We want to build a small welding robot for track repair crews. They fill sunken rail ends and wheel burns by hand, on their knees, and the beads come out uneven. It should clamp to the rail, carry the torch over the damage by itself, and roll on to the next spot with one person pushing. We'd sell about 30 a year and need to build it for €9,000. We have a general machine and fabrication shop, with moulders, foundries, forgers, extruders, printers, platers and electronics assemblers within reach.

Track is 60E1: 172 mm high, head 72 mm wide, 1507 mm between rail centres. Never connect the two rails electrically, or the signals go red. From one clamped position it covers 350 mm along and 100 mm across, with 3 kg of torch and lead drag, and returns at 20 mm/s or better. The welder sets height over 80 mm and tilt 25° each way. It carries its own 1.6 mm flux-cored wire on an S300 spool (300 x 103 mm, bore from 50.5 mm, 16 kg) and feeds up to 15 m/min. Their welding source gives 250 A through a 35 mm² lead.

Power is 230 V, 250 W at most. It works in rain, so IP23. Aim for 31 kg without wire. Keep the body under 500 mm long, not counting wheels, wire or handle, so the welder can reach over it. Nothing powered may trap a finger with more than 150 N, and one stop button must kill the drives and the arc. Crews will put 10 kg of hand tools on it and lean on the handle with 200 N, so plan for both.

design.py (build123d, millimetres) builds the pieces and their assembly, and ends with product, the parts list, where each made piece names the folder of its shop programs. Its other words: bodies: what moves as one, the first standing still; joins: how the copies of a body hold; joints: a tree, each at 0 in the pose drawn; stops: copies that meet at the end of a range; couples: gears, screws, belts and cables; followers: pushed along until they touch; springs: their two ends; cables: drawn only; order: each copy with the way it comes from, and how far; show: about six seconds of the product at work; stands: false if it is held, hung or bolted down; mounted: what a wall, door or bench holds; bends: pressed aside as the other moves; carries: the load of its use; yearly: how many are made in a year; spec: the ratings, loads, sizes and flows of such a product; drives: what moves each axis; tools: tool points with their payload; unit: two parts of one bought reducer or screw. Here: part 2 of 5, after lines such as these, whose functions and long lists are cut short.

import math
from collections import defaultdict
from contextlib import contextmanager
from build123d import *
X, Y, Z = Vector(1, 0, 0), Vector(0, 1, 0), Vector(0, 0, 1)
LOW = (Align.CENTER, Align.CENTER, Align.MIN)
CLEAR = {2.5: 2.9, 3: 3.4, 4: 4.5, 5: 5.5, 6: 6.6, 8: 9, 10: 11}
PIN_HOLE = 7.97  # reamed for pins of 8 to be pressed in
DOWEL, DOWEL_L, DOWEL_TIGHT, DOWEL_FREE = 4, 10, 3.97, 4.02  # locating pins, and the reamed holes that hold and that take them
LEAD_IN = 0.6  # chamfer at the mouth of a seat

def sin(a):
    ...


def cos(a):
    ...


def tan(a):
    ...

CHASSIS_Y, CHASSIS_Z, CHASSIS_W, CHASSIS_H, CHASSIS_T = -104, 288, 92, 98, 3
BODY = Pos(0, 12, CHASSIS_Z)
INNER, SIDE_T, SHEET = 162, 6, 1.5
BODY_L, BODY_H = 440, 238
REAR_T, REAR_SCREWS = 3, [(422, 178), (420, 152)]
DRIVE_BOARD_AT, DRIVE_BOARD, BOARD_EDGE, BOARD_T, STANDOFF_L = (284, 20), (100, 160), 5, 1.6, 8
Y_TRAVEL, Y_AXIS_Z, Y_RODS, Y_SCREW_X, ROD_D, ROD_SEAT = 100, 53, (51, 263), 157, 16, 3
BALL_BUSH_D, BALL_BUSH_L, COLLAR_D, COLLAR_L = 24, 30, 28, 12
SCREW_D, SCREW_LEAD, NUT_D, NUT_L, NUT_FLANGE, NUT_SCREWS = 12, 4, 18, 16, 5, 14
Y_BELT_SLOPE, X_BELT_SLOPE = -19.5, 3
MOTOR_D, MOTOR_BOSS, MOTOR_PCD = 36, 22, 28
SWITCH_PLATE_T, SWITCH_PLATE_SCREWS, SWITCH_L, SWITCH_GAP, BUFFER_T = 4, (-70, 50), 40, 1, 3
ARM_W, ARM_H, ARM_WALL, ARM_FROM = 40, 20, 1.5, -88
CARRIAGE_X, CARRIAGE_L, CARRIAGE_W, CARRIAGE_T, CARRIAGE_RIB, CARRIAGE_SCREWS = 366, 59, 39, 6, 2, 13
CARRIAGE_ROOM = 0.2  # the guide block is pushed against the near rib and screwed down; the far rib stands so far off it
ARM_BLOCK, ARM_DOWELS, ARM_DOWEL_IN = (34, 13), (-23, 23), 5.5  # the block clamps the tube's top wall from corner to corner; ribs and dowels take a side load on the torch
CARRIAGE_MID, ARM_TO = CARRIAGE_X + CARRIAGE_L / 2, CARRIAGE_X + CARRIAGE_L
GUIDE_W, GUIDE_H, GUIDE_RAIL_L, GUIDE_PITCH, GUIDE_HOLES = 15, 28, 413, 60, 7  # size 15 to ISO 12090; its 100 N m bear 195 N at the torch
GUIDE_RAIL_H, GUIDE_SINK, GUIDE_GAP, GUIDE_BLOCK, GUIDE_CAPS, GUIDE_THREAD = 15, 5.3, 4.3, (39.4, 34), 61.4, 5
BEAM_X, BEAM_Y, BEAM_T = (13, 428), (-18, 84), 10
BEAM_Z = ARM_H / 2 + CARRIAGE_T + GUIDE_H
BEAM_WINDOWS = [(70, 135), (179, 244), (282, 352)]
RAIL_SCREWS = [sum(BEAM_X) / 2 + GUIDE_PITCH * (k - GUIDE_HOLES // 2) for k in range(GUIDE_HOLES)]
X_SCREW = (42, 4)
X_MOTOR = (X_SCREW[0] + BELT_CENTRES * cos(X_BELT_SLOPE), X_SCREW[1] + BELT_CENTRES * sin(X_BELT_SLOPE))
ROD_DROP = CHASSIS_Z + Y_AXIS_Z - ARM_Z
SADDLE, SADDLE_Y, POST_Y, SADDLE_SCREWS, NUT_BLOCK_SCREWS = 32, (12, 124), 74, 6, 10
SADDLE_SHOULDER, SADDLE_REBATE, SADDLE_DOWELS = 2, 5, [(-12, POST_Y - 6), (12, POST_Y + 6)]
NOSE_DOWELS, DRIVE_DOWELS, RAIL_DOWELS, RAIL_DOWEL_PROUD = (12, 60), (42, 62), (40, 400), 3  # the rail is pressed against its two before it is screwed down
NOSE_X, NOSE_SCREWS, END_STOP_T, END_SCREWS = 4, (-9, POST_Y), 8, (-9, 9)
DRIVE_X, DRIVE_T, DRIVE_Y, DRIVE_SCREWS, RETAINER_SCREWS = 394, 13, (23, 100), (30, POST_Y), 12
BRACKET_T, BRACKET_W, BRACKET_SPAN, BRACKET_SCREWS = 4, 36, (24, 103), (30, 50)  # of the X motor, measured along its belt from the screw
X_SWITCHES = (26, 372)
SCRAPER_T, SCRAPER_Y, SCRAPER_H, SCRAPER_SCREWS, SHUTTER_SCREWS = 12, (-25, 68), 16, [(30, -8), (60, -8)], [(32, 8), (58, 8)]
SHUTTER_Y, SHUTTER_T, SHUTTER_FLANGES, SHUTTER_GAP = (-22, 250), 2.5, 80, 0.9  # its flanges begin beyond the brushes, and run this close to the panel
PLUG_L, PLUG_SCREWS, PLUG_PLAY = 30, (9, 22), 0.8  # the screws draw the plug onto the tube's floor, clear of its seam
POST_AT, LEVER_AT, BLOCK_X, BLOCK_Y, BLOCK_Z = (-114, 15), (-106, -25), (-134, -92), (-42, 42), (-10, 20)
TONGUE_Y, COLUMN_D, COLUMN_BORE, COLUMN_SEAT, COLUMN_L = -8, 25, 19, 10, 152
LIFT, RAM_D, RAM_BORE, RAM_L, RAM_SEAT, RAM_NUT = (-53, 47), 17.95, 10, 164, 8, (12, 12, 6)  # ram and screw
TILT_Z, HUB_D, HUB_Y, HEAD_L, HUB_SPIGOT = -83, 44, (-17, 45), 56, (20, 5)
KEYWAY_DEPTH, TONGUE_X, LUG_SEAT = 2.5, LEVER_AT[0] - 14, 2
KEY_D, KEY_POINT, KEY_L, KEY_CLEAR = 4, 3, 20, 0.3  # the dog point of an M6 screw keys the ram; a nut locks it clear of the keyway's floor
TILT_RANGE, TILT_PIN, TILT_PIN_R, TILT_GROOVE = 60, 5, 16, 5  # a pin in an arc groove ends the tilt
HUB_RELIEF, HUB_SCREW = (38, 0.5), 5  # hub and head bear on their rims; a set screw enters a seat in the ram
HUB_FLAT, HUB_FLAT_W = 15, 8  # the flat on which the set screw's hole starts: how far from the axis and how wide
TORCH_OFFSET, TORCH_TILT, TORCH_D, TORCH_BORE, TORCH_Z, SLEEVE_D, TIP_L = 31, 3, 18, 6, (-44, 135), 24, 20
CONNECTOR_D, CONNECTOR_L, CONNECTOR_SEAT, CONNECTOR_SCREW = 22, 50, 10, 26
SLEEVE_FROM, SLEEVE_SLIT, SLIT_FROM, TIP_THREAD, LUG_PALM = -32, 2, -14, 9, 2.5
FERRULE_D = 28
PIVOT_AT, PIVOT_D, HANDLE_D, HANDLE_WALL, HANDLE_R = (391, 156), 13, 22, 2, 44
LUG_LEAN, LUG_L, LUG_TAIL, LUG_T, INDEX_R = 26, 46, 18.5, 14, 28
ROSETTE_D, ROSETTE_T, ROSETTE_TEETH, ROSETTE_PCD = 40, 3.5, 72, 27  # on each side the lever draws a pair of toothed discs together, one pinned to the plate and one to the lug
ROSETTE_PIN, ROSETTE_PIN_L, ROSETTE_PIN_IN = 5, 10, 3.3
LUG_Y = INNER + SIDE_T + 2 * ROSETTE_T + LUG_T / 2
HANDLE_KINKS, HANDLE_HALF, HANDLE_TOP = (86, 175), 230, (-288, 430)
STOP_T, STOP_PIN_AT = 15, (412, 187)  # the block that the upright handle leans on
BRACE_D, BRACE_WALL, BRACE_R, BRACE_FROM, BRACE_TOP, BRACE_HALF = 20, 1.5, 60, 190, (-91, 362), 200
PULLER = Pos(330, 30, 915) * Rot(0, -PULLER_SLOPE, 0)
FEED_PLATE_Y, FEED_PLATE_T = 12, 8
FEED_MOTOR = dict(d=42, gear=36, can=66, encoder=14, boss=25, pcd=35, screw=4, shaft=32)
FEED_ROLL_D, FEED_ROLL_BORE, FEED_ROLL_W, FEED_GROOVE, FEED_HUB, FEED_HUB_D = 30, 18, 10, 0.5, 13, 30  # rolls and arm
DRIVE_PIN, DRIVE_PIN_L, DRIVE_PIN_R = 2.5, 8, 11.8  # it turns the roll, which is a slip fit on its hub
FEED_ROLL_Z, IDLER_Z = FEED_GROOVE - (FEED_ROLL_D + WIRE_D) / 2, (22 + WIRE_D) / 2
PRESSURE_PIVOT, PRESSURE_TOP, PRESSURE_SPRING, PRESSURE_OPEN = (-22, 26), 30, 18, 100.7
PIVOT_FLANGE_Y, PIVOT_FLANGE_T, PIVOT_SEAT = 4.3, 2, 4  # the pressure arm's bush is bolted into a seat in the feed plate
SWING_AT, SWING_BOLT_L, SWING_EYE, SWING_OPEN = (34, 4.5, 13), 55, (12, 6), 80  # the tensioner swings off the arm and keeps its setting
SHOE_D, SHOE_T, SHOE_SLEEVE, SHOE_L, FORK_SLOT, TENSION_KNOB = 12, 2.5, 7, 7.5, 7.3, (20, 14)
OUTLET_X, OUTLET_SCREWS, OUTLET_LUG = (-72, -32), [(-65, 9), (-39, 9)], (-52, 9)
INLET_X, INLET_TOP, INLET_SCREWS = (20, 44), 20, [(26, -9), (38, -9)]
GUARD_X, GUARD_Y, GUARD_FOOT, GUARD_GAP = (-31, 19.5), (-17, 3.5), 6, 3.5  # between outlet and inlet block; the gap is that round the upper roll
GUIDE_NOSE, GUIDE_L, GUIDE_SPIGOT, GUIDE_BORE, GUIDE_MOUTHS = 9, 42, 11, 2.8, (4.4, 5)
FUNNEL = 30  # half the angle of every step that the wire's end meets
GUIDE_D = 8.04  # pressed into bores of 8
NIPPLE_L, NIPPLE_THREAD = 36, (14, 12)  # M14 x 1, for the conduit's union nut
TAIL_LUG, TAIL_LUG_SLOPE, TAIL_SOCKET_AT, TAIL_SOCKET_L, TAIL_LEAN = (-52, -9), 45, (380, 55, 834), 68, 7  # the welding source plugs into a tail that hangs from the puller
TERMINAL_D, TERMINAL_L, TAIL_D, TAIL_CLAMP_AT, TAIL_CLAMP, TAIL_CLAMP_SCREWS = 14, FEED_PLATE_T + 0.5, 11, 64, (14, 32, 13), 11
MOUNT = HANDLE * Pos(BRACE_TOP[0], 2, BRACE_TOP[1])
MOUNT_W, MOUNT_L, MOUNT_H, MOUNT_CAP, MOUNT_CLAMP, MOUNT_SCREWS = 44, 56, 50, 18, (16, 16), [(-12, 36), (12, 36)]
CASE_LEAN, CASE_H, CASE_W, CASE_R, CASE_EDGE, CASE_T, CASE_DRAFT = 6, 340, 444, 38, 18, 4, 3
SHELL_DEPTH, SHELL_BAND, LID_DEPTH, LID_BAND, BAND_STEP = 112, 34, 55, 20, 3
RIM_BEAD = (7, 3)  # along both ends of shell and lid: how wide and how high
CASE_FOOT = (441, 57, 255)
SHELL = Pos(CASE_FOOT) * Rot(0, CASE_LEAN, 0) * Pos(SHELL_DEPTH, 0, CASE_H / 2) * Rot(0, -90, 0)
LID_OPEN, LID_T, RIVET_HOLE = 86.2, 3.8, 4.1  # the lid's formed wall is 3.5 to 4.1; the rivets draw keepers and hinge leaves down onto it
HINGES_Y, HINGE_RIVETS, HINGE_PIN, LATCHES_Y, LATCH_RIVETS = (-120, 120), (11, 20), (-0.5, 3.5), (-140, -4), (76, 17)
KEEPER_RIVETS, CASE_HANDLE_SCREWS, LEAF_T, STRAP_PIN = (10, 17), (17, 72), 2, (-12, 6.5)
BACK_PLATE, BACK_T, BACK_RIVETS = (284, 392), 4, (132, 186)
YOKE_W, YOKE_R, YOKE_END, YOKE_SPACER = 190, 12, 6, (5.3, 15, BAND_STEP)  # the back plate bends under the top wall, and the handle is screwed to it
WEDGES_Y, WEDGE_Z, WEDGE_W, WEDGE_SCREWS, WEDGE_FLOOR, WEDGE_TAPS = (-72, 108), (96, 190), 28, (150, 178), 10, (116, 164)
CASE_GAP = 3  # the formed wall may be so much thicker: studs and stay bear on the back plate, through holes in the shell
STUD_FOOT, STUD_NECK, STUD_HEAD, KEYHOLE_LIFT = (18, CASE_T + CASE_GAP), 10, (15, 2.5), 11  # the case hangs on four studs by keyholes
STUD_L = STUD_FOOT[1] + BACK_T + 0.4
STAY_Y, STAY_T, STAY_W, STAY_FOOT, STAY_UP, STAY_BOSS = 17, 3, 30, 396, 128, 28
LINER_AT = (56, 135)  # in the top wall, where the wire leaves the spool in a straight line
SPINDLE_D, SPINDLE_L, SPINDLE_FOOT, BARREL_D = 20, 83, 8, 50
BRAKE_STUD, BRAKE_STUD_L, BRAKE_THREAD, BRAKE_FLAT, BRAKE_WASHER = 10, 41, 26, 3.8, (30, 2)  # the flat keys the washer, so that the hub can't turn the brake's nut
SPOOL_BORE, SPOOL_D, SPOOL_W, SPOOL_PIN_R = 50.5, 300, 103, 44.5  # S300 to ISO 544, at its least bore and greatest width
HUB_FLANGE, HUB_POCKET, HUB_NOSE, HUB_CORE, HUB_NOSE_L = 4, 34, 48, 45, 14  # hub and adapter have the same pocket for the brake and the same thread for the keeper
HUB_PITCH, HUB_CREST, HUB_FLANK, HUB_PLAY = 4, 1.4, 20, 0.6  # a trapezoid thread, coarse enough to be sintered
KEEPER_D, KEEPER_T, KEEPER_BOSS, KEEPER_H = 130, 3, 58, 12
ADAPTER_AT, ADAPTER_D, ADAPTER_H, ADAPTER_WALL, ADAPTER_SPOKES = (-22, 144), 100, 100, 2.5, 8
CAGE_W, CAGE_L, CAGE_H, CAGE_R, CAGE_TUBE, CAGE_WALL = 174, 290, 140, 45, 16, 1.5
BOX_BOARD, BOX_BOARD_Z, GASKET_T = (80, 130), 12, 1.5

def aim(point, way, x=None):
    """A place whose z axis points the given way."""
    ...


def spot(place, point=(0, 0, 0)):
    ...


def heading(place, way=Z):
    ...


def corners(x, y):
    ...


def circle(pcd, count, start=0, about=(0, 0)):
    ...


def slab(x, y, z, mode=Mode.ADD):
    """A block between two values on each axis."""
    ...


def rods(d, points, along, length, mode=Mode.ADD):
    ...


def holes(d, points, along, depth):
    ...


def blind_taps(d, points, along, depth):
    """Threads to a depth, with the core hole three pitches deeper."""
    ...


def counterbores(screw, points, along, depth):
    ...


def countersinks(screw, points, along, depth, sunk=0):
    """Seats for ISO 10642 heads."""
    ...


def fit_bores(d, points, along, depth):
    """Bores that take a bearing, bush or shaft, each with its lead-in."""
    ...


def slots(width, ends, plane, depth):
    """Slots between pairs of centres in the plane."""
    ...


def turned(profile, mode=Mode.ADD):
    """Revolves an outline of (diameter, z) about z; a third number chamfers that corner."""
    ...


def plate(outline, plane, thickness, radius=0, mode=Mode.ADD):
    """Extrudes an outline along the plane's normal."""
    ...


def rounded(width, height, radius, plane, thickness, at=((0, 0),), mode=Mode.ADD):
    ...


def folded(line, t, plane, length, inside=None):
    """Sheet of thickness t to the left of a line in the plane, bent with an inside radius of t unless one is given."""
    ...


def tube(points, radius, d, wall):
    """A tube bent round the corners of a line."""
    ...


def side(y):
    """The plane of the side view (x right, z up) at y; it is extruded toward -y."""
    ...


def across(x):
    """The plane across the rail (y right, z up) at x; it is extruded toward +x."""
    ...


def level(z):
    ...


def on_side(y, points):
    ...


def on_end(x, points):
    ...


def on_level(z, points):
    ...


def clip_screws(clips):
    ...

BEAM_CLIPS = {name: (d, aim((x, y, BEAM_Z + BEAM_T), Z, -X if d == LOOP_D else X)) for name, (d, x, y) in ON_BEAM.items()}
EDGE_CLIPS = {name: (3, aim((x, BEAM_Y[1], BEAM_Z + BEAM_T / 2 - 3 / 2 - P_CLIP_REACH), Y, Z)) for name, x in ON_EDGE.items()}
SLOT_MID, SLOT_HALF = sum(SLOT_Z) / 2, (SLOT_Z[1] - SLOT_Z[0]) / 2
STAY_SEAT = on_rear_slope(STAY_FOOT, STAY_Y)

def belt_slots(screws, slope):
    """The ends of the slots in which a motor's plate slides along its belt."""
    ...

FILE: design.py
def make_collar():
    with BuildPart() as collar:
        turned([(ROD_D + 0.05, 0), (COLLAR_D, 0, 0.5), (COLLAR_D, COLLAR_L, 0.5), (ROD_D + 0.05, COLLAR_L)])
        holes(5, [(COLLAR_D / 2, 0, COLLAR_L / 2)], -X, COLLAR_D / 2)
    return collar.part


def make_buffer_ring():
    with BuildPart() as ring:
        Cylinder(COLLAR_D / 2, BUFFER_T, align=LOW)
        holes(ROD_D + 0.5, [(0, 0, 0)], Z, BUFFER_T)
    return ring.part


def make_saddle():  # its bushes stand far apart, against a side load on the torch
    low, high, (near, far), post = ROD_DROP - SADDLE / 2, ROD_DROP + SADDLE / 2, SADDLE_Y, (POST_Y - 10, POST_Y + 10)
    with BuildPart() as saddle:
        plate([(near, low), (far, low), (far, high), (post[1], high), (post[1], BEAM_Z), (post[0], BEAM_Z), (post[0], high), (near, high)], across(-SADDLE / 2), SADDLE)
        fillet([saddle.edges().filter_by(Axis.X).sort_by_distance((0, y, high))[0] for y in post], 6.5)
        slab((-SADDLE / 2, SADDLE_REBATE - SADDLE / 2), SADDLE_Y, (low, low + SADDLE_REBATE), Mode.SUBTRACT)  # passes the Y motor
        holes(ROD_D + 2, [(0, near, ROD_DROP)], Y, far - near)
        fit_bores(BALL_BUSH_D + 0.03, [(0, near, ROD_DROP)], Y, far - near - SADDLE_SHOULDER)
        holes(DOWEL_TIGHT, on_level(BEAM_Z, SADDLE_DOWELS), -Z, DOWEL_L / 2 + 1.5)
        blind_taps(5, [(x, POST_Y, BEAM_Z) for x in (-SADDLE_SCREWS, SADDLE_SCREWS)], -Z, 13)
    return saddle.part


def make_nut_block():
    with BuildPart() as block:
        slab((-20, 20), (POST_Y - 10, POST_Y + 10), (ROD_DROP - 14, BEAM_Z))
        holes(NUT_D + 0.25, [(0, POST_Y - 10, ROD_DROP)], Y, 20)
        holes(4, [(x, POST_Y - 10, ROD_DROP) for x in (-NUT_SCREWS, NUT_SCREWS)], Y, 20)
        blind_taps(5, [(x, POST_Y, BEAM_Z) for x in (-NUT_BLOCK_SCREWS, NUT_BLOCK_SCREWS)], -Z, 13)
    return block.part


# ============================================================ X axis

BEAM_BOLTS = ([(x + dx, POST_Y) for x in Y_RODS for dx in (-SADDLE_SCREWS, SADDLE_SCREWS)] + [(Y_SCREW_X + dx, POST_Y) for dx in (-NUT_BLOCK_SCREWS, NUT_BLOCK_SCREWS)],
              [(DRIVE_X + DRIVE_T / 2, y) for y in DRIVE_SCREWS])
BEAM_MID = BEAM_Z + BEAM_T / 2
X_MOTOR_SCREWS = circle(MOTOR_PCD, 4, 45, X_MOTOR)
BRACKET_BOLTS = [(X_SCREW[0] + s * cos(X_BELT_SLOPE), X_SCREW[1] + s * sin(X_BELT_SLOPE)) for s in BRACKET_SCREWS]
BEAM_DOWELS = [(x + dx, y) for x in Y_RODS for dx, y in SADDLE_DOWELS], [(DRIVE_X + DRIVE_T / 2, y) for y in DRIVE_DOWELS]
RAIL_PINS = [(x, -(GUIDE_W + DOWEL) / 2) for x in RAIL_DOWELS]
RETAINER_BOLTS = circle(2 * RETAINER_SCREWS, 2, 0, X_SCREW)
BLOCK_BOLTS = [(CARRIAGE_MID + x, y) for x, y in corners(CARRIAGE_SCREWS, CARRIAGE_SCREWS)]
ARM_PINS = [(CARRIAGE_MID + x, 0) for x in ARM_DOWELS]
ARM_BLOCK_Z = (ARM_H / 2 - ARM_WALL - ARM_BLOCK[1], ARM_H / 2 - ARM_WALL)


def make_beam():
    with BuildPart() as beam:
        slab(BEAM_X, BEAM_Y, (BEAM_Z, BEAM_Z + BEAM_T))
        for a, b in BEAM_WINDOWS:
            rounded(b - a, 42, 8, level(BEAM_Z), BEAM_T, [((a + b) / 2, X_SCREW[0] - 2)], Mode.SUBTRACT)
        holes(4, [(x, 0, BEAM_Z) for x in RAIL_SCREWS], Z, BEAM_T)
        holes(4, clip_screws(BEAM_CLIPS), -Z, BEAM_T)
        blind_taps(4, clip_screws(EDGE_CLIPS), -Y, 9)
        holes(8, [(x, X_SCREW[0], BEAM_Z) for x in X_SWITCHES], Z, BEAM_T)  # M8 x 1
        counterbores(5, on_level(BEAM_Z + BEAM_T, sum(BEAM_BOLTS, [])), -Z, BEAM_T)
        holes(DOWEL_FREE, on_level(BEAM_Z, sum(BEAM_DOWELS, [])), Z, BEAM_T)
        holes(DOWEL_TIGHT, on_level(BEAM_Z, RAIL_PINS), Z, BEAM_T)
        holes(DOWEL_TIGHT, [(BEAM_X[0], y, BEAM_MID) for y in NOSE_DOWELS], X, DOWEL_L / 2 + 1.5)
        blind_taps(4, [(BEAM_X[0], y, BEAM_MID) for y in NOSE_SCREWS], X, 14)
        blind_taps(4, [(BEAM_X[1], y, BEAM_MID) for y in END_SCREWS], -X, 14)
    return beam.part


def make_nose_plate():
    t = BEAM_X[0] - NOSE_X
    with BuildPart() as nose:
        plate([(-25, -SCRAPER_H), (BEAM_Y[1], -SCRAPER_H), (BEAM_Y[1], BEAM_Z + BEAM_T + 1), (-25, BEAM_Z + BEAM_T + 1)], across(NOSE_X), t, 2)
        rounded(ARM_W + 2, ARM_H + 2, 3.5, across(NOSE_X), t, mode=Mode.SUBTRACT)
        holes(15, on_end(NOSE_X, [X_SCREW]), X, t)
        fit_bores(19.03, on_end(BEAM_X[0], [X_SCREW]), -X, 6)
        holes(DOWEL_FREE, [(NOSE_X, y, BEAM_MID) for y in NOSE_DOWELS], X, t)
        holes(4, on_end(NOSE_X, SCRAPER_SCREWS), X, t)
        counterbores(4, [(NOSE_X, y, BEAM_MID) for y in NOSE_SCREWS], X, t)
    return nose.part


def make_end_stop():
    with BuildPart() as stop:
        plate([(BEAM_Y[0], 5), (-BEAM_Y[0], 5), (-BEAM_Y[0], BEAM_Z + BEAM_T + 1), (BEAM_Y[0], BEAM_Z + BEAM_T + 1)], across(BEAM_X[1]), END_STOP_T, 2)
        counterbores(4, [(BEAM_X[1] + END_STOP_T, y, BEAM_MID) for y in END_SCREWS], -X, END_STOP_T)
    return stop.part


def make_drive_plate():
    rear = DRIVE_X + DRIVE_T
    with BuildPart() as part:
        plate([(DRIVE_Y[0], -13), (DRIVE_Y[1], -13), (DRIVE_Y[1], BEAM_Z), (DRIVE_Y[0], BEAM_Z)], across(DRIVE_X), DRIVE_T, 2)
        holes(13, on_end(rear, [X_SCREW]), -X, DRIVE_T)
        fit_bores(16, on_end(rear, [X_SCREW]), -X, 10)
        blind_taps(3, on_end(rear, RETAINER_BOLTS), -X, 8)
        holes(4, on_end(rear, BRACKET_BOLTS), -X, DRIVE_T)
        blind_taps(5, on_level(BEAM_Z, BEAM_BOLTS[1]), -Z, 13)
        holes(DOWEL_TIGHT, on_level(BEAM_Z, BEAM_DOWELS[1]), -Z, DOWEL_L / 2 + 1.5)
    return part.part


def make_motor_bracket():
    (near, far), rear = BRACKET_SPAN, DRIVE_X + DRIVE_T
    with BuildPart() as bracket:
        with BuildSketch(across(rear)):
            with Locations(Pos(X_SCREW) * Rot(0, 0, X_BELT_SLOPE) * Pos((near + far) / 2, 0)):
                RectangleRounded(far - near, BRACKET_W, 12)
        extrude(amount=BRACKET_T)
        holes(MOTOR_BOSS + 0.25, on_end(rear, [X_MOTOR]), X, BRACKET_T)
        holes(CLEAR[3], on_end(rear, X_MOTOR_SCREWS), X, BRACKET_T)
        slots(CLEAR[4], belt_slots(BRACKET_BOLTS, X_BELT_SLOPE), across(rear), BRACKET_T)
    return bracket.part


def make_bearing_retainer():
    with BuildPart() as retainer:
        rounded(2 * RETAINER_SCREWS + 10, 20, 5, across(0), SHEET)
        holes(13, [(0, 0, 0)], X, SHEET)
        holes(CLEAR[3], on_end(0, circle(2 * RETAINER_SCREWS, 2)), X, SHEET)
    return retainer.part


def make_carriage_plate():
    low, seat, lug, half = ARM_H / 2, ARM_H / 2 + CARRIAGE_T, (X_SCREW[0] - 20, X_SCREW[0] + 20), CARRIAGE_W / 2
    groove = (-GUIDE_BLOCK[1] / 2, GUIDE_BLOCK[1] / 2 + CARRIAGE_ROOM)
    with BuildPart() as part:
        plate([(CARRIAGE_X, -half), (ARM_TO, -half), (ARM_TO, half), (CARRIAGE_X + NUT_L, half), (CARRIAGE_X + NUT_L, lug[1]), (CARRIAGE_X, lug[1])], level(low), CARRIAGE_T + CARRIAGE_RIB)
        fillet(part.edges().filter_by(Axis.Z).sort_by_distance((CARRIAGE_X + NUT_L, half, low))[0], 3.2)
        slab((CARRIAGE_X, ARM_TO), groove, (seat, seat + CARRIAGE_RIB), Mode.SUBTRACT)
        slab((CARRIAGE_X, CARRIAGE_X + NUT_L), (lug[0] + 1, lug[1]), (2 * X_SCREW[1] - seat, low))
        holes(NUT_D + 0.25, on_end(CARRIAGE_X, [X_SCREW]), X, NUT_L)
        holes(4, on_end(CARRIAGE_X, circle(2 * NUT_SCREWS, 2, 0, X_SCREW)), X, NUT_L)
        holes(CLEAR[4], on_level(low, BLOCK_BOLTS), Z, CARRIAGE_T)
        holes(DOWEL_TIGHT, on_level(low, ARM_PINS), Z, CARRIAGE_T)
    return part.part


def make_arm_block():
    with BuildPart() as block:
        slab((CARRIAGE_X, ARM_TO), (-ARM_BLOCK[0] / 2, ARM_BLOCK[0] / 2), ARM_BLOCK_Z)
        holes(CLEAR[4], on_level(ARM_BLOCK_Z[0], BLOCK_BOLTS), Z, ARM_BLOCK[1])
        holes(DOWEL_FREE, on_level(ARM_BLOCK_Z[0], ARM_PINS), Z, ARM_BLOCK[1])
    return block.part


def make_arm():
    with BuildPart() as arm:
        rounded(ARM_W, ARM_H, 2 * ARM_WALL, across(ARM_FROM), ARM_TO - ARM_FROM)
        rounded(ARM_W - 2 * ARM_WALL, ARM_H - 2 * ARM_WALL, ARM_WALL, across(ARM_FROM), ARM_TO - ARM_FROM, mode=Mode.SUBTRACT)
        holes(CLEAR[4], on_level(ARM_H / 2, BLOCK_BOLTS), -Z, ARM_WALL)
        holes(DOWEL_FREE, on_level(ARM_H / 2, ARM_PINS), -Z, ARM_WALL)
        holes(7.8, on_level(-ARM_H / 2, BLOCK_BOLTS), Z, ARM_WALL)  # lets screw and driver in
        holes(CLEAR[5], [(ARM_FROM + x, 0, -ARM_H / 2) for x in PLUG_SCREWS], Z, ARM_WALL)
    return arm.part


def make_arm_guide():  # it is set in its wide screw holes so that the arm lies on it; sides and top leave room for the tube's tolerance and bow
    front = NOSE_X - SCRAPER_T
    with BuildPart() as guide:
        rounded(SCRAPER_Y[1] - SCRAPER_Y[0], 2 * SCRAPER_H, 2, across(front), SCRAPER_T, [(sum(SCRAPER_Y) / 2, 0)])
        rounded(ARM_W + 1.2, ARM_H + 1, 2 * ARM_WALL + 0.1, across(front), SCRAPER_T, [(0, 0.4)], Mode.SUBTRACT)
        holes(5, on_end(front, SCRAPER_SCREWS), X, SCRAPER_T)
        holes(9, on_end(front, SCRAPER_SCREWS), X, 4.4)
        holes(3, on_end(front, SHUTTER_SCREWS), X, SCRAPER_T)
    return guide.part


def make_shutter():  # a channel that closes the slot on the far side of the arm
    back, clear = NOSE_X - SCRAPER_T, ARM_W / 2 + 2
    web, flat = (back - SHUTTER_T, back), SLOT_HALF - SHUTTER_T
    with BuildPart() as shutter:
        folded([(-SHUTTER_GAP, -SLOT_HALF), (back, -SLOT_HALF), (back, SLOT_HALF), (-SHUTTER_GAP, SLOT_HALF)], SHUTTER_T, side(SHUTTER_Y[1]), SHUTTER_Y[1] - SHUTTER_FLANGES)
        slab(web, (clear, SHUTTER_FLANGES), (-flat, flat))
        slab(web, (SHUTTER_Y[0], clear), (ARM_H / 2 + 1, flat))
        holes(CLEAR[3], on_end(back, SHUTTER_SCREWS), -X, SHUTTER_T)
    return shutter.part


# ============================================================ torch holder

def make_arm_end():
    with BuildPart() as end:
        plate([(BLOCK_Y[0], -ARM_H / 2), (ARM_W / 2, -ARM_H / 2), (ARM_W / 2, ARM_H / 2), (BLOCK_Y[0], ARM_H / 2)], across(BLOCK_X[1]), ARM_FROM - BLOCK_X[1])
        rounded(ARM_W - 2 * ARM_WALL - PLUG_PLAY, ARM_H - 2 * ARM_WALL - PLUG_PLAY, 2.5, across(ARM_FROM), PLUG_L, [(0, -PLUG_PLAY / 2)])
        slab((TONGUE_X, BLOCK_X[1]), (BLOCK_Y[0], TONGUE_Y), (-ARM_H / 2, 0))
        holes(8, on_level(0, [LEVER_AT]), -Z, ARM_H / 2)
        holes(5, [(ARM_FROM + x, 0, -ARM_H / 2) for x in PLUG_SCREWS], Z, ARM_H)
    return end.part


def make_post_block():
    with BuildPart() as block:
        rounded(BLOCK_X[1] - BLOCK_X[0], BLOCK_Y[1] - BLOCK_Y[0], 2, level(BLOCK_Z[0]), BLOCK_Z[1] - BLOCK_Z[0], [(sum(BLOCK_X) / 2, sum(BLOCK_Y) / 2)])
        slab(BLOCK_X, (BLOCK_Y[0], TONGUE_Y + 0.1), (BLOCK_Z[0], 0), Mode.SUBTRACT)
        holes(18, on_level(BLOCK_Z[1], [POST_AT]), -Z, BLOCK_Z[1] - BLOCK_Z[0])
        fit_bores(COLUMN_D + 0.1, on_level(BLOCK_Z[1], [POST_AT]), -Z, COLUMN_SEAT)
        holes(CLEAR[8], on_level(BLOCK_Z[1], [LEVER_AT]), -Z, BLOCK_Z[1])
        for d, z in ((6, 0), (5, BLOCK_Z[1] - COLUMN_SEAT / 2)):
            holes(d, [(BLOCK_X[0], POST_AT[1], z)], X, POST_AT[0] - BLOCK_X[0])
    return block.part


def make_column():
    with BuildPart() as column:
        turned([(COLUMN_BORE, 0), (COLUMN_D, 0), (COLUMN_D, COLUMN_L), (COLUMN_BORE, COLUMN_L)])
    return column.part


def make_column_cap():
    with BuildPart() as cap:
        turned([(8.1, -6), (COLUMN_BORE - 0.06, -6, 0.5), (COLUMN_BORE - 0.06, 0), (COLUMN_D, 0), (COLUMN_D, 4, 0.5), (8.1, 4)])
    return cap.part


RAM_FROM = TILT_Z + RAM_SEAT


def make_ram():
    with BuildPart() as ram:
        turned([(RAM_BORE, 0), (RAM_D, 0, LEAD_IN), (RAM_D, RAM_L), (RAM_NUT[0], RAM_L), (RAM_NUT[0], RAM_L - RAM_NUT[1] - 2), (RAM_BORE, RAM_L - RAM_NUT[1] - 2)])
        with BuildSketch(across(-RAM_D / 2)):  # the keyway, whose ends stop the travel
            with Locations((0, -RAM_FROM - sum(LIFT) / 2)):
                SlotCenterToCenter(LIFT[1] - LIFT[0], KEY_D + 0.05, rotation=90)
        extrude(amount=KEYWAY_DEPTH, mode=Mode.SUBTRACT)
        holes(4.1, [(-RAM_D / 2, 0, HUB_SCREW)], X, KEYWAY_DEPTH)
    return ram.part


def make_ram_nut():
    d, length, head = RAM_NUT
    with BuildPart() as nut:
        turned([(8, -length), (d + 0.04, -length, 0.4), (d + 0.04, 0), (COLUMN_BORE - 0.3, 0), (COLUMN_BORE - 0.3, head, 0.5), (8, head)])
    return nut.part


def make_tilt_hub():
    length, post = HUB_Y[1] - HUB_Y[0], POST_AT[1] - HUB_Y[0]
    relief, seat = length - HUB_RELIEF[1], length - HUB_SPIGOT[1] - 1
    with BuildPart() as hub:
        turned([(8.5, 0), (HUB_D, 0, 1), (HUB_D, length, 0.5), (HUB_RELIEF[0], length), (HUB_RELIEF[0], relief), (HUB_SPIGOT[0], relief, 0.5), (HUB_SPIGOT[0], seat), (8.5, seat)])
        holes(18, [(HUB_D / 2, 0, post)], -X, HUB_D / 2 - RAM_SEAT)
        slots(HUB_FLAT_W, [((RAM_SEAT + HUB_SCREW, post), (HUB_D / 2, post))], side(-HUB_FLAT), HUB_D / 2)
        holes(4, [(RAM_SEAT + HUB_SCREW, -HUB_FLAT, post)], Y, HUB_FLAT)
        with BuildSketch(level(length)):
            SlotArc(CenterArc((0, 0), TILT_PIN_R, 180 - TILT_RANGE / 2, TILT_RANGE), TILT_PIN + 0.1)
        extrude(amount=-TILT_GROOVE, mode=Mode.SUBTRACT)
    return hub.part


def make_torch_head():
    d, length = HUB_SPIGOT
    with BuildPart() as head:
        turned([(0, -length), (d - 0.06, -length, 0.5), (d - 0.06, 0), (HUB_D, 0, 0.5), (HUB_D, HEAD_L, 1), (0, HEAD_L)])
        holes(FERRULE_D, [(HUB_D / 2, 0, TORCH_OFFSET)], -X, HUB_D)
        blind_taps(8, [(0, 0, -length)], Z, 14)
        holes(8, [(0, 0, HEAD_L)], -Z, HEAD_L - TORCH_OFFSET)
        holes(TILT_PIN - 0.02, [(-TILT_PIN_R, 0, 0)], Z, 10)
    return head.part


# The sleeve insulates the live torch from the holder; its glass-filled PPS bears 220 C for good
def make_torch_sleeve():  # the slit lets the lever close it on the tube, and ends inside the head, away from the spatter
    collar, top = FERRULE_D + 4, HUB_D / 2 + 5
    with BuildPart() as sleeve:
        turned([(TORCH_D - 0.05, SLEEVE_FROM), (SLEEVE_D - 0.05, SLEEVE_FROM, 0.5), (SLEEVE_D - 0.05, HUB_D / 2), (collar, HUB_D / 2), (collar, top, 0.5), (TORCH_D - 0.05, top)])
        slots(SLEEVE_SLIT, [((0, SLIT_FROM), (0, top + SLEEVE_SLIT))], side(SLEEVE_D), SLEEVE_D)
    return sleeve.part


def make_torch_ferrule():  # the lever's stud turns on it, and it spreads the pressure over the whole sleeve
    bore, half = SLEEVE_D - 0.1, HUB_D / 2
    with BuildPart() as ferrule:
        turned([(bore, -half), (FERRULE_D - 0.05, -half, 0.5), (FERRULE_D - 0.05, half), (bore, half, 0.5)])
        slab((-SLEEVE_SLIT / 2, SLEEVE_SLIT / 2), (0, FERRULE_D), (-half, half), Mode.SUBTRACT)
    return ferrule.part


def make_torch_tube():
    with BuildPart() as torch:
        turned([(TORCH_BORE, TORCH_Z[0]), (TORCH_D, TORCH_Z[0], 2.5), (TORCH_D, TORCH_Z[1], 0.5), (TORCH_BORE, TORCH_Z[1])])
        blind_taps(8, [(0, 0, TORCH_Z[0])], Z, 12)  # for an M8 contact tip
    return torch.part


def make_torch_connector():
    with BuildPart() as connector:
        turned([(TORCH_D + 0.1, 0), (CONNECTOR_D, 0), (CONNECTOR_D, CONNECTOR_L - 14, 1), (16, CONNECTOR_L - 14), (16, CONNECTOR_L, 0.5), (4, CONNECTOR_L),
                (4, CONNECTOR_SEAT), (TORCH_D + 0.1, CONNECTOR_SEAT)])
        holes(12, [(0, 0, CONNECTOR_L)], -Z, 10)  # M12 x 1, for the conduit's end fitting
        holes(11, [(0, 0, CONNECTOR_L)], -Z, 13)
        slab((-CONNECTOR_D, CONNECTOR_D), (CONNECTOR_D / 2 - LUG_SEAT, CONNECTOR_D), (CONNECTOR_SEAT + 6, CONNECTOR_L), Mode.SUBTRACT)  # seat for the cable lug
        holes(6, [(0, CONNECTOR_D / 2, CONNECTOR_SCREW)], -Y, CONNECTOR_D)
    return connector.part


# ============================================================ handle

def along_lug(r, y):
    return Vector(-r * sin(LUG_LEAN), y, r * cos(LUG_LEAN))


def both_sides(points):
    """The line of a loop from its near half."""
    return points + [Vector(p.X, -p.Y, p.Z) for p in points[::-1]]


LOOP_LINE = both_sides([along_lug(LUG_L, -LUG_Y), along_lug(HANDLE_KINKS[0], -LUG_Y), along_lug(HANDLE_KINKS[1], -HANDLE_HALF), Vector(HANDLE_TOP[0], -HANDLE_HALF, HANDLE_TOP[1])])
LEG_WAY = (LOOP_LINE[3] - LOOP_LINE[2]).normalized()
BRACE_LINE = both_sides([LOOP_LINE[2] + LEG_WAY * BRACE_FROM, Vector(BRACE_TOP[0], -BRACE_HALF, BRACE_TOP[1])])


def make_handle_loop():
    with BuildPart() as loop:
        tube(LOOP_LINE, HANDLE_R, HANDLE_D, HANDLE_WALL)
    return loop.part


def make_handle_brace():
    with BuildPart() as brace:
        tube(BRACE_LINE, BRACE_R, BRACE_D, BRACE_WALL)
        holes(HANDLE_D, [BRACE_LINE[k] - LEG_WAY * 20 for k in (0, -1)], LEG_WAY, 40)  # notched to fit the loop
    return brace.part


def make_handle_lug():
    spigot = HANDLE_D - 2 * HANDLE_WALL - 0.2
    with BuildPart() as lug:
        turned([(0, -LUG_TAIL), (HANDLE_D, -LUG_TAIL, 2), (HANDLE_D, LUG_L), (spigot, LUG_L), (spigot, LUG_L + 12, 1), (0, LUG_L + 12)])
        for y in (-1, 1):
            slab((-HANDLE_D, HANDLE_D), (y * LUG_T / 2, y * HANDLE_D), (-LUG_TAIL, LUG_L - 5), Mode.SUBTRACT)
        holes(PIVOT_D, [(0, -LUG_T / 2, 0)], Y, LUG_T)
        holes(ROSETTE_PIN - 0.03, on_side(-LUG_T / 2, circle(ROSETTE_PCD, 2, 90)), Y, LUG_T)
        holes(12, [(0, -LUG_T / 2, INDEX_R)], Y, LUG_T)  # M12 x 1.5, for the index plunger
    return lug.part

def make_pivot_bush():
    length = SIDE_T + 2 * ROSETTE_T + LUG_T - 0.5
    with BuildPart() as bush:
        turned([(8, -3), (20, -3, 0.5), (20, 0), (PIVOT_D + 0.04, 0), (PIVOT_D + 0.04, SIDE_T), (PIVOT_D - 0.05, SIDE_T + 0.5), (PIVOT_D - 0.05, length, 0.5), (8, length)])
    return bush.part


def make_handle_stop():  # shares the rear wall's screws; a pin takes the shear
    face = PIVOT_AT[0] + HANDLE_D / 2
    with BuildPart() as stop:
        plate([(face, 177), (face + 10, 168), (face + 10, 145), (BODY_L - 4, 145), (BODY_L - 4, 192), (face, 199)], side(STOP_T), STOP_T, 2)
        holes(CLEAR[5], on_side(0, REAR_SCREWS), Y, STOP_T)
        holes(PIN_HOLE, on_side(0, [STOP_PIN_AT]), Y, STOP_T)
    return stop.part


# ============================================================ wire puller

MOUNT_BOLTS = corners(*MOUNT_CLAMP)
FEED_MOTOR_SCREWS = circle(FEED_MOTOR["pcd"], 4, 45, (0, FEED_ROLL_Z))
PLATE_ON_MOUNT = [spot(PULLER.inverse() * MOUNT, (x, MOUNT_L / 2, z)) for x, z in MOUNT_SCREWS]

TAIL_WAY = Vector(cos(TAIL_LUG_SLOPE), 0, -sin(TAIL_LUG_SLOPE))
TAIL_CLAMP_SEAT = aim((TAIL_LUG[0], FEED_PLATE_Y + FEED_PLATE_T, TAIL_LUG[1]), Y, TAIL_WAY) * Pos(TAIL_CLAMP_AT, 0, 0)
TAIL_CLAMP_BOLTS = [(0, -TAIL_CLAMP_SCREWS), (0, TAIL_CLAMP_SCREWS)]


def make_puller_mount():  # insulates the puller from the handle
    with BuildPart() as mount:
        slab((-MOUNT_W / 2, MOUNT_W / 2), (-MOUNT_L / 2, MOUNT_L / 2), (0.5, MOUNT_H))
        holes(BRACE_D, [(0, -MOUNT_L / 2, 0)], Y, MOUNT_L)
        blind_taps(5, on_level(0.5, MOUNT_BOLTS), Z, 16)
        blind_taps(5, on_side(MOUNT_L / 2, MOUNT_SCREWS), -Y, 16)
    return mount.part


def make_mount_cap():
    with BuildPart() as cap:
        slab((-MOUNT_W / 2, MOUNT_W / 2), (-MOUNT_L / 2, MOUNT_L / 2), (-MOUNT_CAP, -0.5))
        holes(BRACE_D, [(0, -MOUNT_L / 2, 0)], Y, MOUNT_L)
        holes(CLEAR[5], on_level(0, MOUNT_BOLTS), -Z, MOUNT_CAP)
    return cap.part


def make_feed_plate():  # of laminate, so that the motor stays clear of the welding circuit
    with BuildPart() as part:
        plate([(-78, -54), (-44, -70), (-10, -73), (48, -18), (48, 18), (-10, 38), (-34, 38), (-78, 16)], side(FEED_PLATE_Y + FEED_PLATE_T), FEED_PLATE_T, 6)
        holes(FEED_MOTOR["boss"] + 0.2, [(0, FEED_PLATE_Y, FEED_ROLL_Z)], Y, FEED_PLATE_T)
        countersinks(4, on_side(FEED_PLATE_Y, FEED_MOTOR_SCREWS), Y, FEED_PLATE_T)
        holes(CLEAR[5], on_side(FEED_PLATE_Y, OUTLET_SCREWS + INLET_SCREWS) + PLATE_ON_MOUNT, Y, FEED_PLATE_T)
        holes(CLEAR[5], on_side(FEED_PLATE_Y, [PRESSURE_PIVOT]), Y, FEED_PLATE_T)
        holes(8, on_side(FEED_PLATE_Y, [PRESSURE_PIVOT]), Y, PIVOT_SEAT)
        holes(TERMINAL_D + 0.5, on_side(FEED_PLATE_Y, [TAIL_LUG]), Y, FEED_PLATE_T)
        holes(4, [spot(TAIL_CLAMP_SEAT, p) for p in on_level(0, TAIL_CLAMP_BOLTS)], -Y, FEED_PLATE_T)
    return part.part


def make_feed_roll():  # the groove's floor is knurled to bite the wire
    root, half = FEED_ROLL_D - 2 * FEED_GROOVE, FEED_ROLL_W / 2
    with BuildPart() as roll:
        turned([(FEED_ROLL_BORE, -half, 0.5), (FEED_ROLL_D, -half, 0.5), (FEED_ROLL_D, -1), (root, -1), (root, 1), (FEED_ROLL_D, 1), (FEED_ROLL_D, half, 0.5), (FEED_ROLL_BORE, half, 0.5)])
        holes(DRIVE_PIN + 0.1, [(-DRIVE_PIN_R, 0, -half)], Z, FEED_ROLL_W)
    return roll.part


def make_roll_hub():  # insulates the live roll from the motor's shaft
    seat, half = FEED_ROLL_BORE - 0.08, FEED_ROLL_W / 2
    with BuildPart() as hub:
        turned([(8, -half, 0.3), (seat, -half, 0.5), (seat, half), (FEED_HUB_D, half), (FEED_HUB_D, FEED_HUB, 0.5), (8, FEED_HUB)])
        holes(4, [(FEED_HUB_D / 2, 0, (half + FEED_HUB) / 2)], -X, FEED_HUB_D / 2)
        holes(DRIVE_PIN - 0.03, [(-DRIVE_PIN_R, 0, half)], Z, FEED_HUB - half)
    return hub.part


def make_pressure_arm():  # its fork has a ramp for the tensioner's shoe; opened past upright, it rests on its horn
    inner, outer, (x, y, _) = FEED_PLATE_Y - 0.5, 4.5, SWING_AT
    fork = [(x + 11, 22), (x + 6, PRESSURE_TOP)]
    with BuildPart() as arm:
        with BuildSketch(side(inner)) as outline:
            Polygon((-30, 46), (-30, 19), (-6, 4.5), (7, 4.5), (14, 22), *fork, (10, PRESSURE_TOP), (-14, 34), (-22, 46), align=None)
            fillet(outline.vertices().filter_by_position(Axis.X, -40, 20), 3.5)
        extrude(amount=inner - outer)
        plate([(x - 9, 22), *fork, (x - 9, PRESSURE_TOP)], side(outer), outer + inner - 2 * y)
        slab((x - FORK_SLOT / 2, x + 11), (y - FORK_SLOT / 2, y + FORK_SLOT / 2), (22, PRESSURE_TOP), Mode.SUBTRACT)
        rods(11.5, [(0, outer, IDLER_Z)], -Y, 1)
        holes(PIN_HOLE, [(0, inner, IDLER_Z)], -Y, 8)
        holes(8.1, on_side(inner, [PRESSURE_PIVOT]), -Y, inner - outer)
    return arm.part


def make_tension_shoe():  # insulates the tensioner from the live arm; swung off, its sleeve rests on the bolt's eye
    with BuildPart() as shoe:
        turned([(5.2, -SHOE_L), (SHOE_SLEEVE, -SHOE_L), (SHOE_SLEEVE, 0), (SHOE_D, 0, 0.4), (SHOE_D, SHOE_T), (5.2, SHOE_T)])
    return shoe.part


def make_arm_bush():
    length = FEED_PLATE_Y + PIVOT_SEAT - PIVOT_FLANGE_Y
    with BuildPart() as bush:
        turned([(5.2, -length), (7.97, -length, 0.3), (7.97, 0), (12, 0), (12, PIVOT_FLANGE_T, 0.5), (5.2, PIVOT_FLANGE_T)])
    return bush.part


def make_roll_pin():
    with BuildPart() as pin:
        turned([(0, -14.5), (8.005, -14.5, 0.5), (8.005, 0), (12, 0), (12, 2.5, 0.5), (0, 2.5)])
    return pin.part


GUIDE_SHOULDER = GUIDE_NOSE + GUIDE_L - GUIDE_SPIGOT


def make_outlet_block():  # both welding lugs are screwed to it
    with BuildPart() as block:
        slab(OUTLET_X, (-18, FEED_PLATE_Y), (-15, 15))
        holes(6.2, [(OUTLET_X[0], 0, 0)], X, OUTLET_X[1] - OUTLET_X[0])
        fit_bores(8, [(OUTLET_X[1], 0, 0)], -X, OUTLET_X[1] + GUIDE_SHOULDER)
        fit_bores(8, [(OUTLET_X[0], 0, 0)], X, 13)
        blind_taps(5, on_side(FEED_PLATE_Y, OUTLET_SCREWS), -Y, 10)
        blind_taps(6, on_side(-18, [OUTLET_LUG]), Y, 14)
        blind_taps(6, on_side(FEED_PLATE_Y, [TAIL_LUG]), -Y, 14)
    return block.part


def make_terminal_sleeve():  # leads the welding current through the feed plate
    with BuildPart() as sleeve:
        turned([(CLEAR[6], 0), (TERMINAL_D, 0, 0.3), (TERMINAL_D, TERMINAL_L, 0.3), (CLEAR[6], TERMINAL_L)])
    return sleeve.part


def make_tail_clamp():  # squeezes the tail's sheath by 1, and so takes the pull of the source's lead off the lug
    length, width, height = TAIL_CLAMP
    with BuildPart() as clamp:
        slab((-length / 2, length / 2), (-width / 2, width / 2), (0, height))
        slots(TAIL_D, [((0, -TAIL_D), (0, TAIL_D / 2 - 1))], across(-length / 2), length)
        holes(CLEAR[4], on_level(0, TAIL_CLAMP_BOLTS), Z, height)
    return clamp.part


def make_inlet_block():
    (x, y, z), eye = SWING_AT, SWING_EYE[0] / 2
    edge = eye + 2  # of the eye's pocket; the open tensioner lies on it
    floor = z - (SHOE_SLEEVE / 2 - edge * cos(SWING_OPEN)) / sin(SWING_OPEN)
    with BuildPart() as block:
        slab(INLET_X, (-8, FEED_PLATE_Y), (-15, INLET_TOP))
        holes(6.2, [(INLET_X[0], 0, 0)], X, INLET_X[1] - INLET_X[0])
        fit_bores(8, [(INLET_X[0], 0, 0)], X, GUIDE_SHOULDER - INLET_X[0])
        slots(FORK_SLOT, [((x - eye, y), (INLET_X[1] + eye, y))], level(floor), INLET_TOP)
        slots(FORK_SLOT, [((x - eye, y), (x + edge - FORK_SLOT / 2, y))], level(z - eye - 0.5), INLET_TOP)
        holes(4.97, [(x, -8, z)], Y, FEED_PLATE_Y + 8)
        holes(5, on_side(FEED_PLATE_Y, INLET_SCREWS), -Y, FEED_PLATE_Y + 8)  # threaded right through: the guard's screws come from the other end
    return block.part


def make_roll_guard():  # fills the room round the rolls, so that no finger gets between them; the upper roll still swings up out of it
    (front, back), wire = GUARD_Y, GUIDE_D / 2 + 0.7
    with BuildPart() as guard:
        slab(GUARD_X, GUARD_Y, (-15, 15))
        slab(GUARD_X, (back, FEED_PLATE_Y - 1), (-15, -wire))
        slab((GUARD_X[1], INLET_X[1]), (-8 - GUARD_FOOT, -8), (-15, 0))
        slab((OUTLET_X[1], INLET_X[0]), (-wire, back), (-wire, wire), Mode.SUBTRACT)  # for the wire guides
        slots(BEARINGS["608"][1] + 2 * GUARD_GAP, [((0, IDLER_Z), (0, 40))], side(back), back + 7)
        holes(FEED_ROLL_D + 3, [(0, FEED_PLATE_Y, FEED_ROLL_Z)], -Y, FEED_PLATE_Y + FEED_HUB + 1)
        holes(CLEAR[5], on_side(-8, INLET_SCREWS), -Y, GUARD_FOOT)
    return guard.part


def make_wire_guide():  # one plain bore, funnelled at both ends; the liner from the case is pushed onto its spigot
    body, (nose, tail) = GUIDE_L - GUIDE_SPIGOT, [(mouth - GUIDE_BORE) / 2 / tan(FUNNEL) for mouth in GUIDE_MOUTHS]
    with BuildPart() as guide:
        turned([(GUIDE_BORE, nose), (GUIDE_MOUTHS[0], 0), (5.4, 0), (GUIDE_D, 7), (GUIDE_D, body, 0.4), (6, body), (6, GUIDE_L), (GUIDE_MOUTHS[1], GUIDE_L), (GUIDE_BORE, GUIDE_L - tail)])
    return guide.part


def make_outlet_nipple():
    with BuildPart() as nipple:
        turned([(5, 0.6 / tan(FUNNEL) - 12), (6.2, -12), (GUIDE_D, -12, 0.4), (GUIDE_D, 0), (22, 0, 0.5), (22, 12, 1.5), (NIPPLE_THREAD[0], 12), (NIPPLE_THREAD[0], NIPPLE_L, 1), (5, NIPPLE_L)])
    return nipple.part


# ============================================================ spool case

def case_solid(depth, band, inset):
    """The outside of shell or lid, or with an inset the room within it."""
    shift, (width, height) = 0.27 * inset, RIM_BEAD  # the wall is as thick on the steps as elsewhere
    top, band, width = depth - inset, band - shift, width - shift
    with BuildPart(mode=Mode.PRIVATE) as solid:
        for z, step, bead in ((0, 0, height), (width, 0, height), (width + 2 * height, 0, 0), (band, 0, 0), (band + 2 * BAND_STEP, BAND_STEP, 0), (top, BAND_STEP, 0)):
            less = inset / cos(CASE_DRAFT) + step + z * tan(CASE_DRAFT)
            with BuildSketch(level(z)):
                RectangleRounded(CASE_H - 2 * less, CASE_W - 2 * (less - bead), CASE_R - less)
        loft(ruled=True)
        fillet(solid.edges().group_by(Axis.Z)[-1], CASE_EDGE - inset)
    return solid.part


def case_wall(end, y, inset=0):
    """A place on the outside of the top (1) or bottom (-1) wall at the rim: x runs up the wall, z out of it."""
    return Plane((end * (CASE_H / 2 - inset), y, 0), x_dir=(-end * sin(CASE_DRAFT), 0, cos(CASE_DRAFT)), z_dir=(end * cos(CASE_DRAFT), 0, sin(CASE_DRAFT))).location


def wall_seats(end, ys, pattern, inset=0):
    return [case_wall(end, y, inset) * Pos(pattern[0], v, 0) for y in ys for v in (-pattern[1], pattern[1])]


def wedge_face(z):
    """Where the wedges' faces are, in the body, at the height z; the case leans with them."""
    return Pos(CASE_FOOT[0] - CASE_GAP / cos(CASE_LEAN) + (z + CHASSIS_Z - CASE_FOOT[2]) * tan(CASE_LEAN), 0, z) * Rot(0, 90 + CASE_LEAN, 0)


def in_shell(place):
    at = spot(SHELL.inverse() * BODY * place)
    return at.X, at.Y


CASE_BOLTS = [Pos(0, y, 0) * wedge_face(z) for y in WEDGES_Y for z in WEDGE_TAPS]
STAY_HEAD = BODY.inverse() * SHELL * Pos(STAY_UP, BODY.position.Y + STAY_Y - CASE_FOOT[1], SHELL_DEPTH + CASE_GAP)
KEYHOLES = [in_shell(bolt) for bolt in CASE_BOLTS]
GLAND_SEAT = case_wall(1, LINER_AT[1], BAND_STEP) * Pos(LINER_AT[0], 0, 0)
KEEPERS_Y = [-y for y in LATCHES_Y]


def wall_holes(d, seats):
    for seat in seats:
        holes(d, [spot(seat, Z)], -heading(seat), CASE_T + 2)


def make_case_shell():
    with BuildPart() as shell:
        add(case_solid(SHELL_DEPTH, SHELL_BAND, 0))
        add(case_solid(SHELL_DEPTH, SHELL_BAND, CASE_T), mode=Mode.SUBTRACT)
        holes(6.2, on_level(SHELL_DEPTH, corners(*BACK_RIVETS)), -Z, CASE_T)
        holes(STAY_BOSS + 2, on_level(SHELL_DEPTH, [in_shell(STAY_HEAD)]), -Z, CASE_T)
        holes(STUD_FOOT[0] + KEYHOLE_LIFT + 3, [(x - KEYHOLE_LIFT / 2, y, SHELL_DEPTH) for x, y in KEYHOLES], -Z, CASE_T)
        holes(WASHERS[10][1] + 2, [(0, 0, SHELL_DEPTH)], -Z, CASE_T)  # the spindle's screw clamps metal only
        wall_holes(16.25, [GLAND_SEAT])
        wall_holes(RIVET_HOLE, wall_seats(-1, HINGES_Y, HINGE_RIVETS) + wall_seats(1, LATCHES_Y, LATCH_RIVETS, BAND_STEP))
        wall_holes(CLEAR[5], wall_seats(1, [0], CASE_HANDLE_SCREWS))
    return shell.part


def make_case_lid():
    with BuildPart() as lid:
        add(case_solid(LID_DEPTH, LID_BAND, CASE_T - LID_T))
        add(case_solid(LID_DEPTH, LID_BAND, CASE_T), mode=Mode.SUBTRACT)
        wall_holes(RIVET_HOLE, wall_seats(-1, HINGES_Y, HINGE_RIVETS) + wall_seats(1, KEEPERS_Y, KEEPER_RIVETS))
    return lid.part


def make_back_plate():  # it carries the spool, and its yoke takes that weight to the handle
    frame = Pos(0, 0, CASE_T - SHELL_DEPTH)
    wall = frame * case_wall(1, 0, BAND_STEP) * Pos(0, 0, -CASE_T)
    end = spot(wall, (YOKE_END, 0, 0))
    with BuildPart() as back:
        rounded(*BACK_PLATE, 12, level(-BACK_T), BACK_T)
        folded([(end.X, end.Z), (end.X + end.Z * tan(CASE_DRAFT), 0), (0, 0)], BACK_T, side(YOKE_W / 2), YOKE_W, YOKE_R)
        rounded(220, 48, 12, level(-BACK_T), BACK_T, [(0, -158), (0, 150)], Mode.SUBTRACT)
        rounded(84, 150, 12, level(-BACK_T), BACK_T, [(-80, -26)], Mode.SUBTRACT)
        holes(6.2, on_level(0, corners(*BACK_RIVETS)), -Z, BACK_T)
        holes(CLEAR[5], on_level(0, [in_shell(STAY_HEAD)]), -Z, BACK_T)
        holes(CLEAR[10], [(0, 0, 0)], -Z, BACK_T)
        holes(STUD_HEAD[0] + 1, [(x - KEYHOLE_LIFT, y, 0) for x, y in KEYHOLES], -Z, BACK_T)
        slots(STUD_NECK + 0.6, [((x - KEYHOLE_LIFT, y), (x - 0.3, y)) for x, y in KEYHOLES], level(-BACK_T), BACK_T)
        holes(CLEAR[5], [spot(frame * seat) for seat in wall_seats(1, [0], CASE_HANDLE_SCREWS)], -heading(wall), CASE_T + BAND_STEP + BACK_T + 1)
        holes(14, [spot(frame * seat) for seat in wall_seats(1, LATCHES_Y[1:], LATCH_RIVETS, BAND_STEP)], -heading(wall), CASE_T + BACK_T + 1)  # room to set the latch's rivets
    return back.part


def make_case_wedge():
    with BuildPart() as wedge:
        plate([(BODY_L, WEDGE_Z[0]), *[(wedge_face(z).position.X, z) for z in WEDGE_Z], (BODY_L, WEDGE_Z[1])], side(WEDGE_W / 2), WEDGE_W)
        holes(CLEAR[5], [(BODY_L, 0, z) for z in WEDGE_SCREWS], X, 30)
        holes(10, [(BODY_L + WEDGE_FLOOR, 0, z) for z in WEDGE_SCREWS], X, 20)
        for z in WEDGE_TAPS:
            holes(6, [spot(wedge_face(z), Z)], -heading(wedge_face(z)), 30)
    return wedge.part


def make_case_stud():  # its groove takes the back plate alone
    (foot, rise), (head, height) = STUD_FOOT, STUD_HEAD
    with BuildPart() as stud:
        turned([(CLEAR[6], 0), (foot, 0, 0.5), (foot, rise), (STUD_NECK, rise), (STUD_NECK, STUD_L), (head, STUD_L), (head, STUD_L + height, 0.8), (CLEAR[6], STUD_L + height)])
    return stud.part


def make_stay_boss():  # stands on the back plate
    length = CASE_T + CASE_GAP
    with BuildPart() as boss:
        turned([(CLEAR[5], 0), (STAY_BOSS, 0, 0.5), (STAY_BOSS, length, 0.5), (CLEAR[5], length)])
    return boss.part


def make_case_stay():  # it stays on the case; one thumb screw holds its foot to the rear wall, and so keeps the case down on its studs
    line = [spot(STAY_SEAT, (-12, 0, 0)), spot(STAY_SEAT, (18, 0, 0)), spot(STAY_HEAD, (-16, 0, 0)), spot(STAY_HEAD, (11, 0, 0))]
    run = line[2] - line[1]
    with BuildPart() as stay:
        folded([(p.X, p.Z) for p in line], STAY_T, side(STAY_Y + STAY_W / 2), STAY_W)
        for seat in (STAY_SEAT, STAY_HEAD):
            holes(CLEAR[5], [spot(seat, -Z)], heading(seat), STAY_T + 2)
        with BuildSketch(Plane(line[1] + run / 2, x_dir=run, z_dir=run.cross(Y))):
            SlotOverall(40, 10)
        extrude(amount=STAY_T + 1, both=True, mode=Mode.SUBTRACT)
    return stay.part


def make_spool_spindle():
    end = SPINDLE_L + BRAKE_STUD_L
    with BuildPart() as spindle:
        turned([(0, 0), (40, 0, 0.5), (40, SPINDLE_FOOT, 0.5), (SPINDLE_D - 0.1, SPINDLE_FOOT), (SPINDLE_D - 0.1, SPINDLE_L, 1), (BRAKE_STUD, SPINDLE_L), (BRAKE_STUD, end, 1), (0, end)])
        slab((BRAKE_FLAT, BRAKE_STUD), (-BRAKE_STUD, BRAKE_STUD), (SPINDLE_L, end), Mode.SUBTRACT)
        blind_taps(10, [(0, 0, 0)], Z, 24)
    return spindle.part


def make_brake_washer():
    d, t = BRAKE_WASHER
    with BuildPart() as washer:
        Cylinder(d / 2, t, align=LOW)
        holes(BRAKE_STUD + 0.3, [(0, 0, 0)], Z, t)
        slab((BRAKE_FLAT + 0.15, BRAKE_STUD), (-BRAKE_STUD / 2, BRAKE_STUD / 2), (0, t))
    return washer.part


HUB_FLOOR, HUB_BORE = SPINDLE_L - SPINDLE_FOOT + 1, SPINDLE_D + 0.4
BARREL_TO = HUB_FLANGE + SPOOL_W - 4  # the keeper also reaches a narrower spool
HUB_L = HUB_FLANGE + SPOOL_W + HUB_NOSE_L
KEEPER_RIDGE = (HUB_PITCH + HUB_PLAY) / 2 - 0.03  # drawn tight, its upper flank lies against the hub's


def keeper_thread(start, turns, nut=False):
    """The whole turns of a right-hand ridge on the core, from a height on, or of the nut's ridge that runs between them."""
    radii = ((HUB_CORE + HUB_PLAY) / 2, (HUB_NOSE + HUB_PLAY) / 2 + 0.3) if nut else (HUB_CORE / 2 - 0.3, HUB_NOSE / 2)
    flank = [(r, HUB_CREST / 2 + (HUB_NOSE / 2 - r) * tan(HUB_FLANK)) for r in radii]
    if nut:
        flank = [(r, (HUB_PITCH - HUB_PLAY) / 2 - half) for r, half in flank]
    with BuildPart(mode=Mode.PRIVATE) as turn:
        with BuildLine(mode=Mode.PRIVATE) as line:
            Helix(HUB_PITCH, HUB_PITCH, HUB_CORE / 2)
        with BuildSketch(Plane.XZ):
            Polygon(*[(r, -half) for r, half in flank], *[(r, half) for r, half in flank[::-1]], align=None)
        sweep(path=line.wire(), is_frenet=True)
    return [Pos(0, 0, start + k * HUB_PITCH) * turn.part for k in range(turns)]


def make_spool_hub():  # takes an S300 spool to ISO 544; the brake holds it on the spindle, and keeps its setting when the spool is changed
    with BuildPart() as hub:
        turned([(HUB_BORE, 0), (102, 0), (102, HUB_FLANGE), (BARREL_D, HUB_FLANGE), (BARREL_D, BARREL_TO), (HUB_CORE, BARREL_TO), (HUB_CORE, HUB_L, 0.5),
                (HUB_POCKET, HUB_L), (HUB_POCKET, HUB_FLOOR), (HUB_BORE, HUB_FLOOR)])
        add(keeper_thread(HUB_FLANGE + SPOOL_W, 3))
        holes(9, on_level(0, circle(36, 8)), Z, HUB_FLOOR - 5)
        rods(9.5, [(SPOOL_PIN_R, 0, HUB_FLANGE)], Z, 12)
    return hub.part


def make_spool_keeper():  # a hand nut that turns with the hub and keeps the spool on it; turned over, it keeps a coil on the adapter
    with BuildPart() as keeper:
        turned([(HUB_NOSE + HUB_PLAY, 0), (KEEPER_D, 0), (KEEPER_D, KEEPER_T, 1), (KEEPER_BOSS, KEEPER_T), (KEEPER_BOSS, KEEPER_H, 1), (HUB_NOSE + HUB_PLAY, KEEPER_H)])
        add(keeper_thread(KEEPER_RIDGE, 2, nut=True))  # it begins and ends blunt, clear of both faces
        holes(22, on_level(0, circle(KEEPER_D - 40, 6)), Z, KEEPER_T)  # for the fingers
    return keeper.part


def make_coil_adapter():  # a spare hub for small coils; it stands in the open lid on the end that takes brake and keeper
    floor = ADAPTER_H - HUB_FLOOR
    with BuildPart() as adapter:
        with BuildSketch():
            Circle(ADAPTER_D / 2)
            Circle(ADAPTER_D / 2 - ADAPTER_WALL, mode=Mode.SUBTRACT)
            with PolarLocations(0, ADAPTER_SPOKES // 2, angular_range=180):
                Rectangle(ADAPTER_D - 3, ADAPTER_WALL)
            Circle(SPINDLE_D / 2 + 3)
        extrude(amount=ADAPTER_H)
        holes(KEEPER_BOSS + 4, [(0, 0, 0)], Z, HUB_NOSE_L)
        turned([(0, 0), (HUB_CORE, 0, 0.5), (HUB_CORE, floor + HUB_FLANGE), (0, floor + HUB_FLANGE)])
        add(keeper_thread(HUB_PITCH / 2, 2))
        holes(HUB_POCKET, [(0, 0, 0)], Z, floor)
        holes(HUB_BORE, [(0, 0, 0)], Z, ADAPTER_H)
    return adapter.part


# ============================================================ control box and cage

CAGE_LINE = [Vector(0, -CAGE_L / 2), Vector(-CAGE_W / 2, -CAGE_L / 2), Vector(-CAGE_W / 2, CAGE_L / 2), Vector(0, CAGE_L / 2)]
BOX_BOARD_HOLES = corners(BOX_BOARD[0] / 2 - BOARD_EDGE, BOX_BOARD[1] / 2 - BOARD_EDGE)
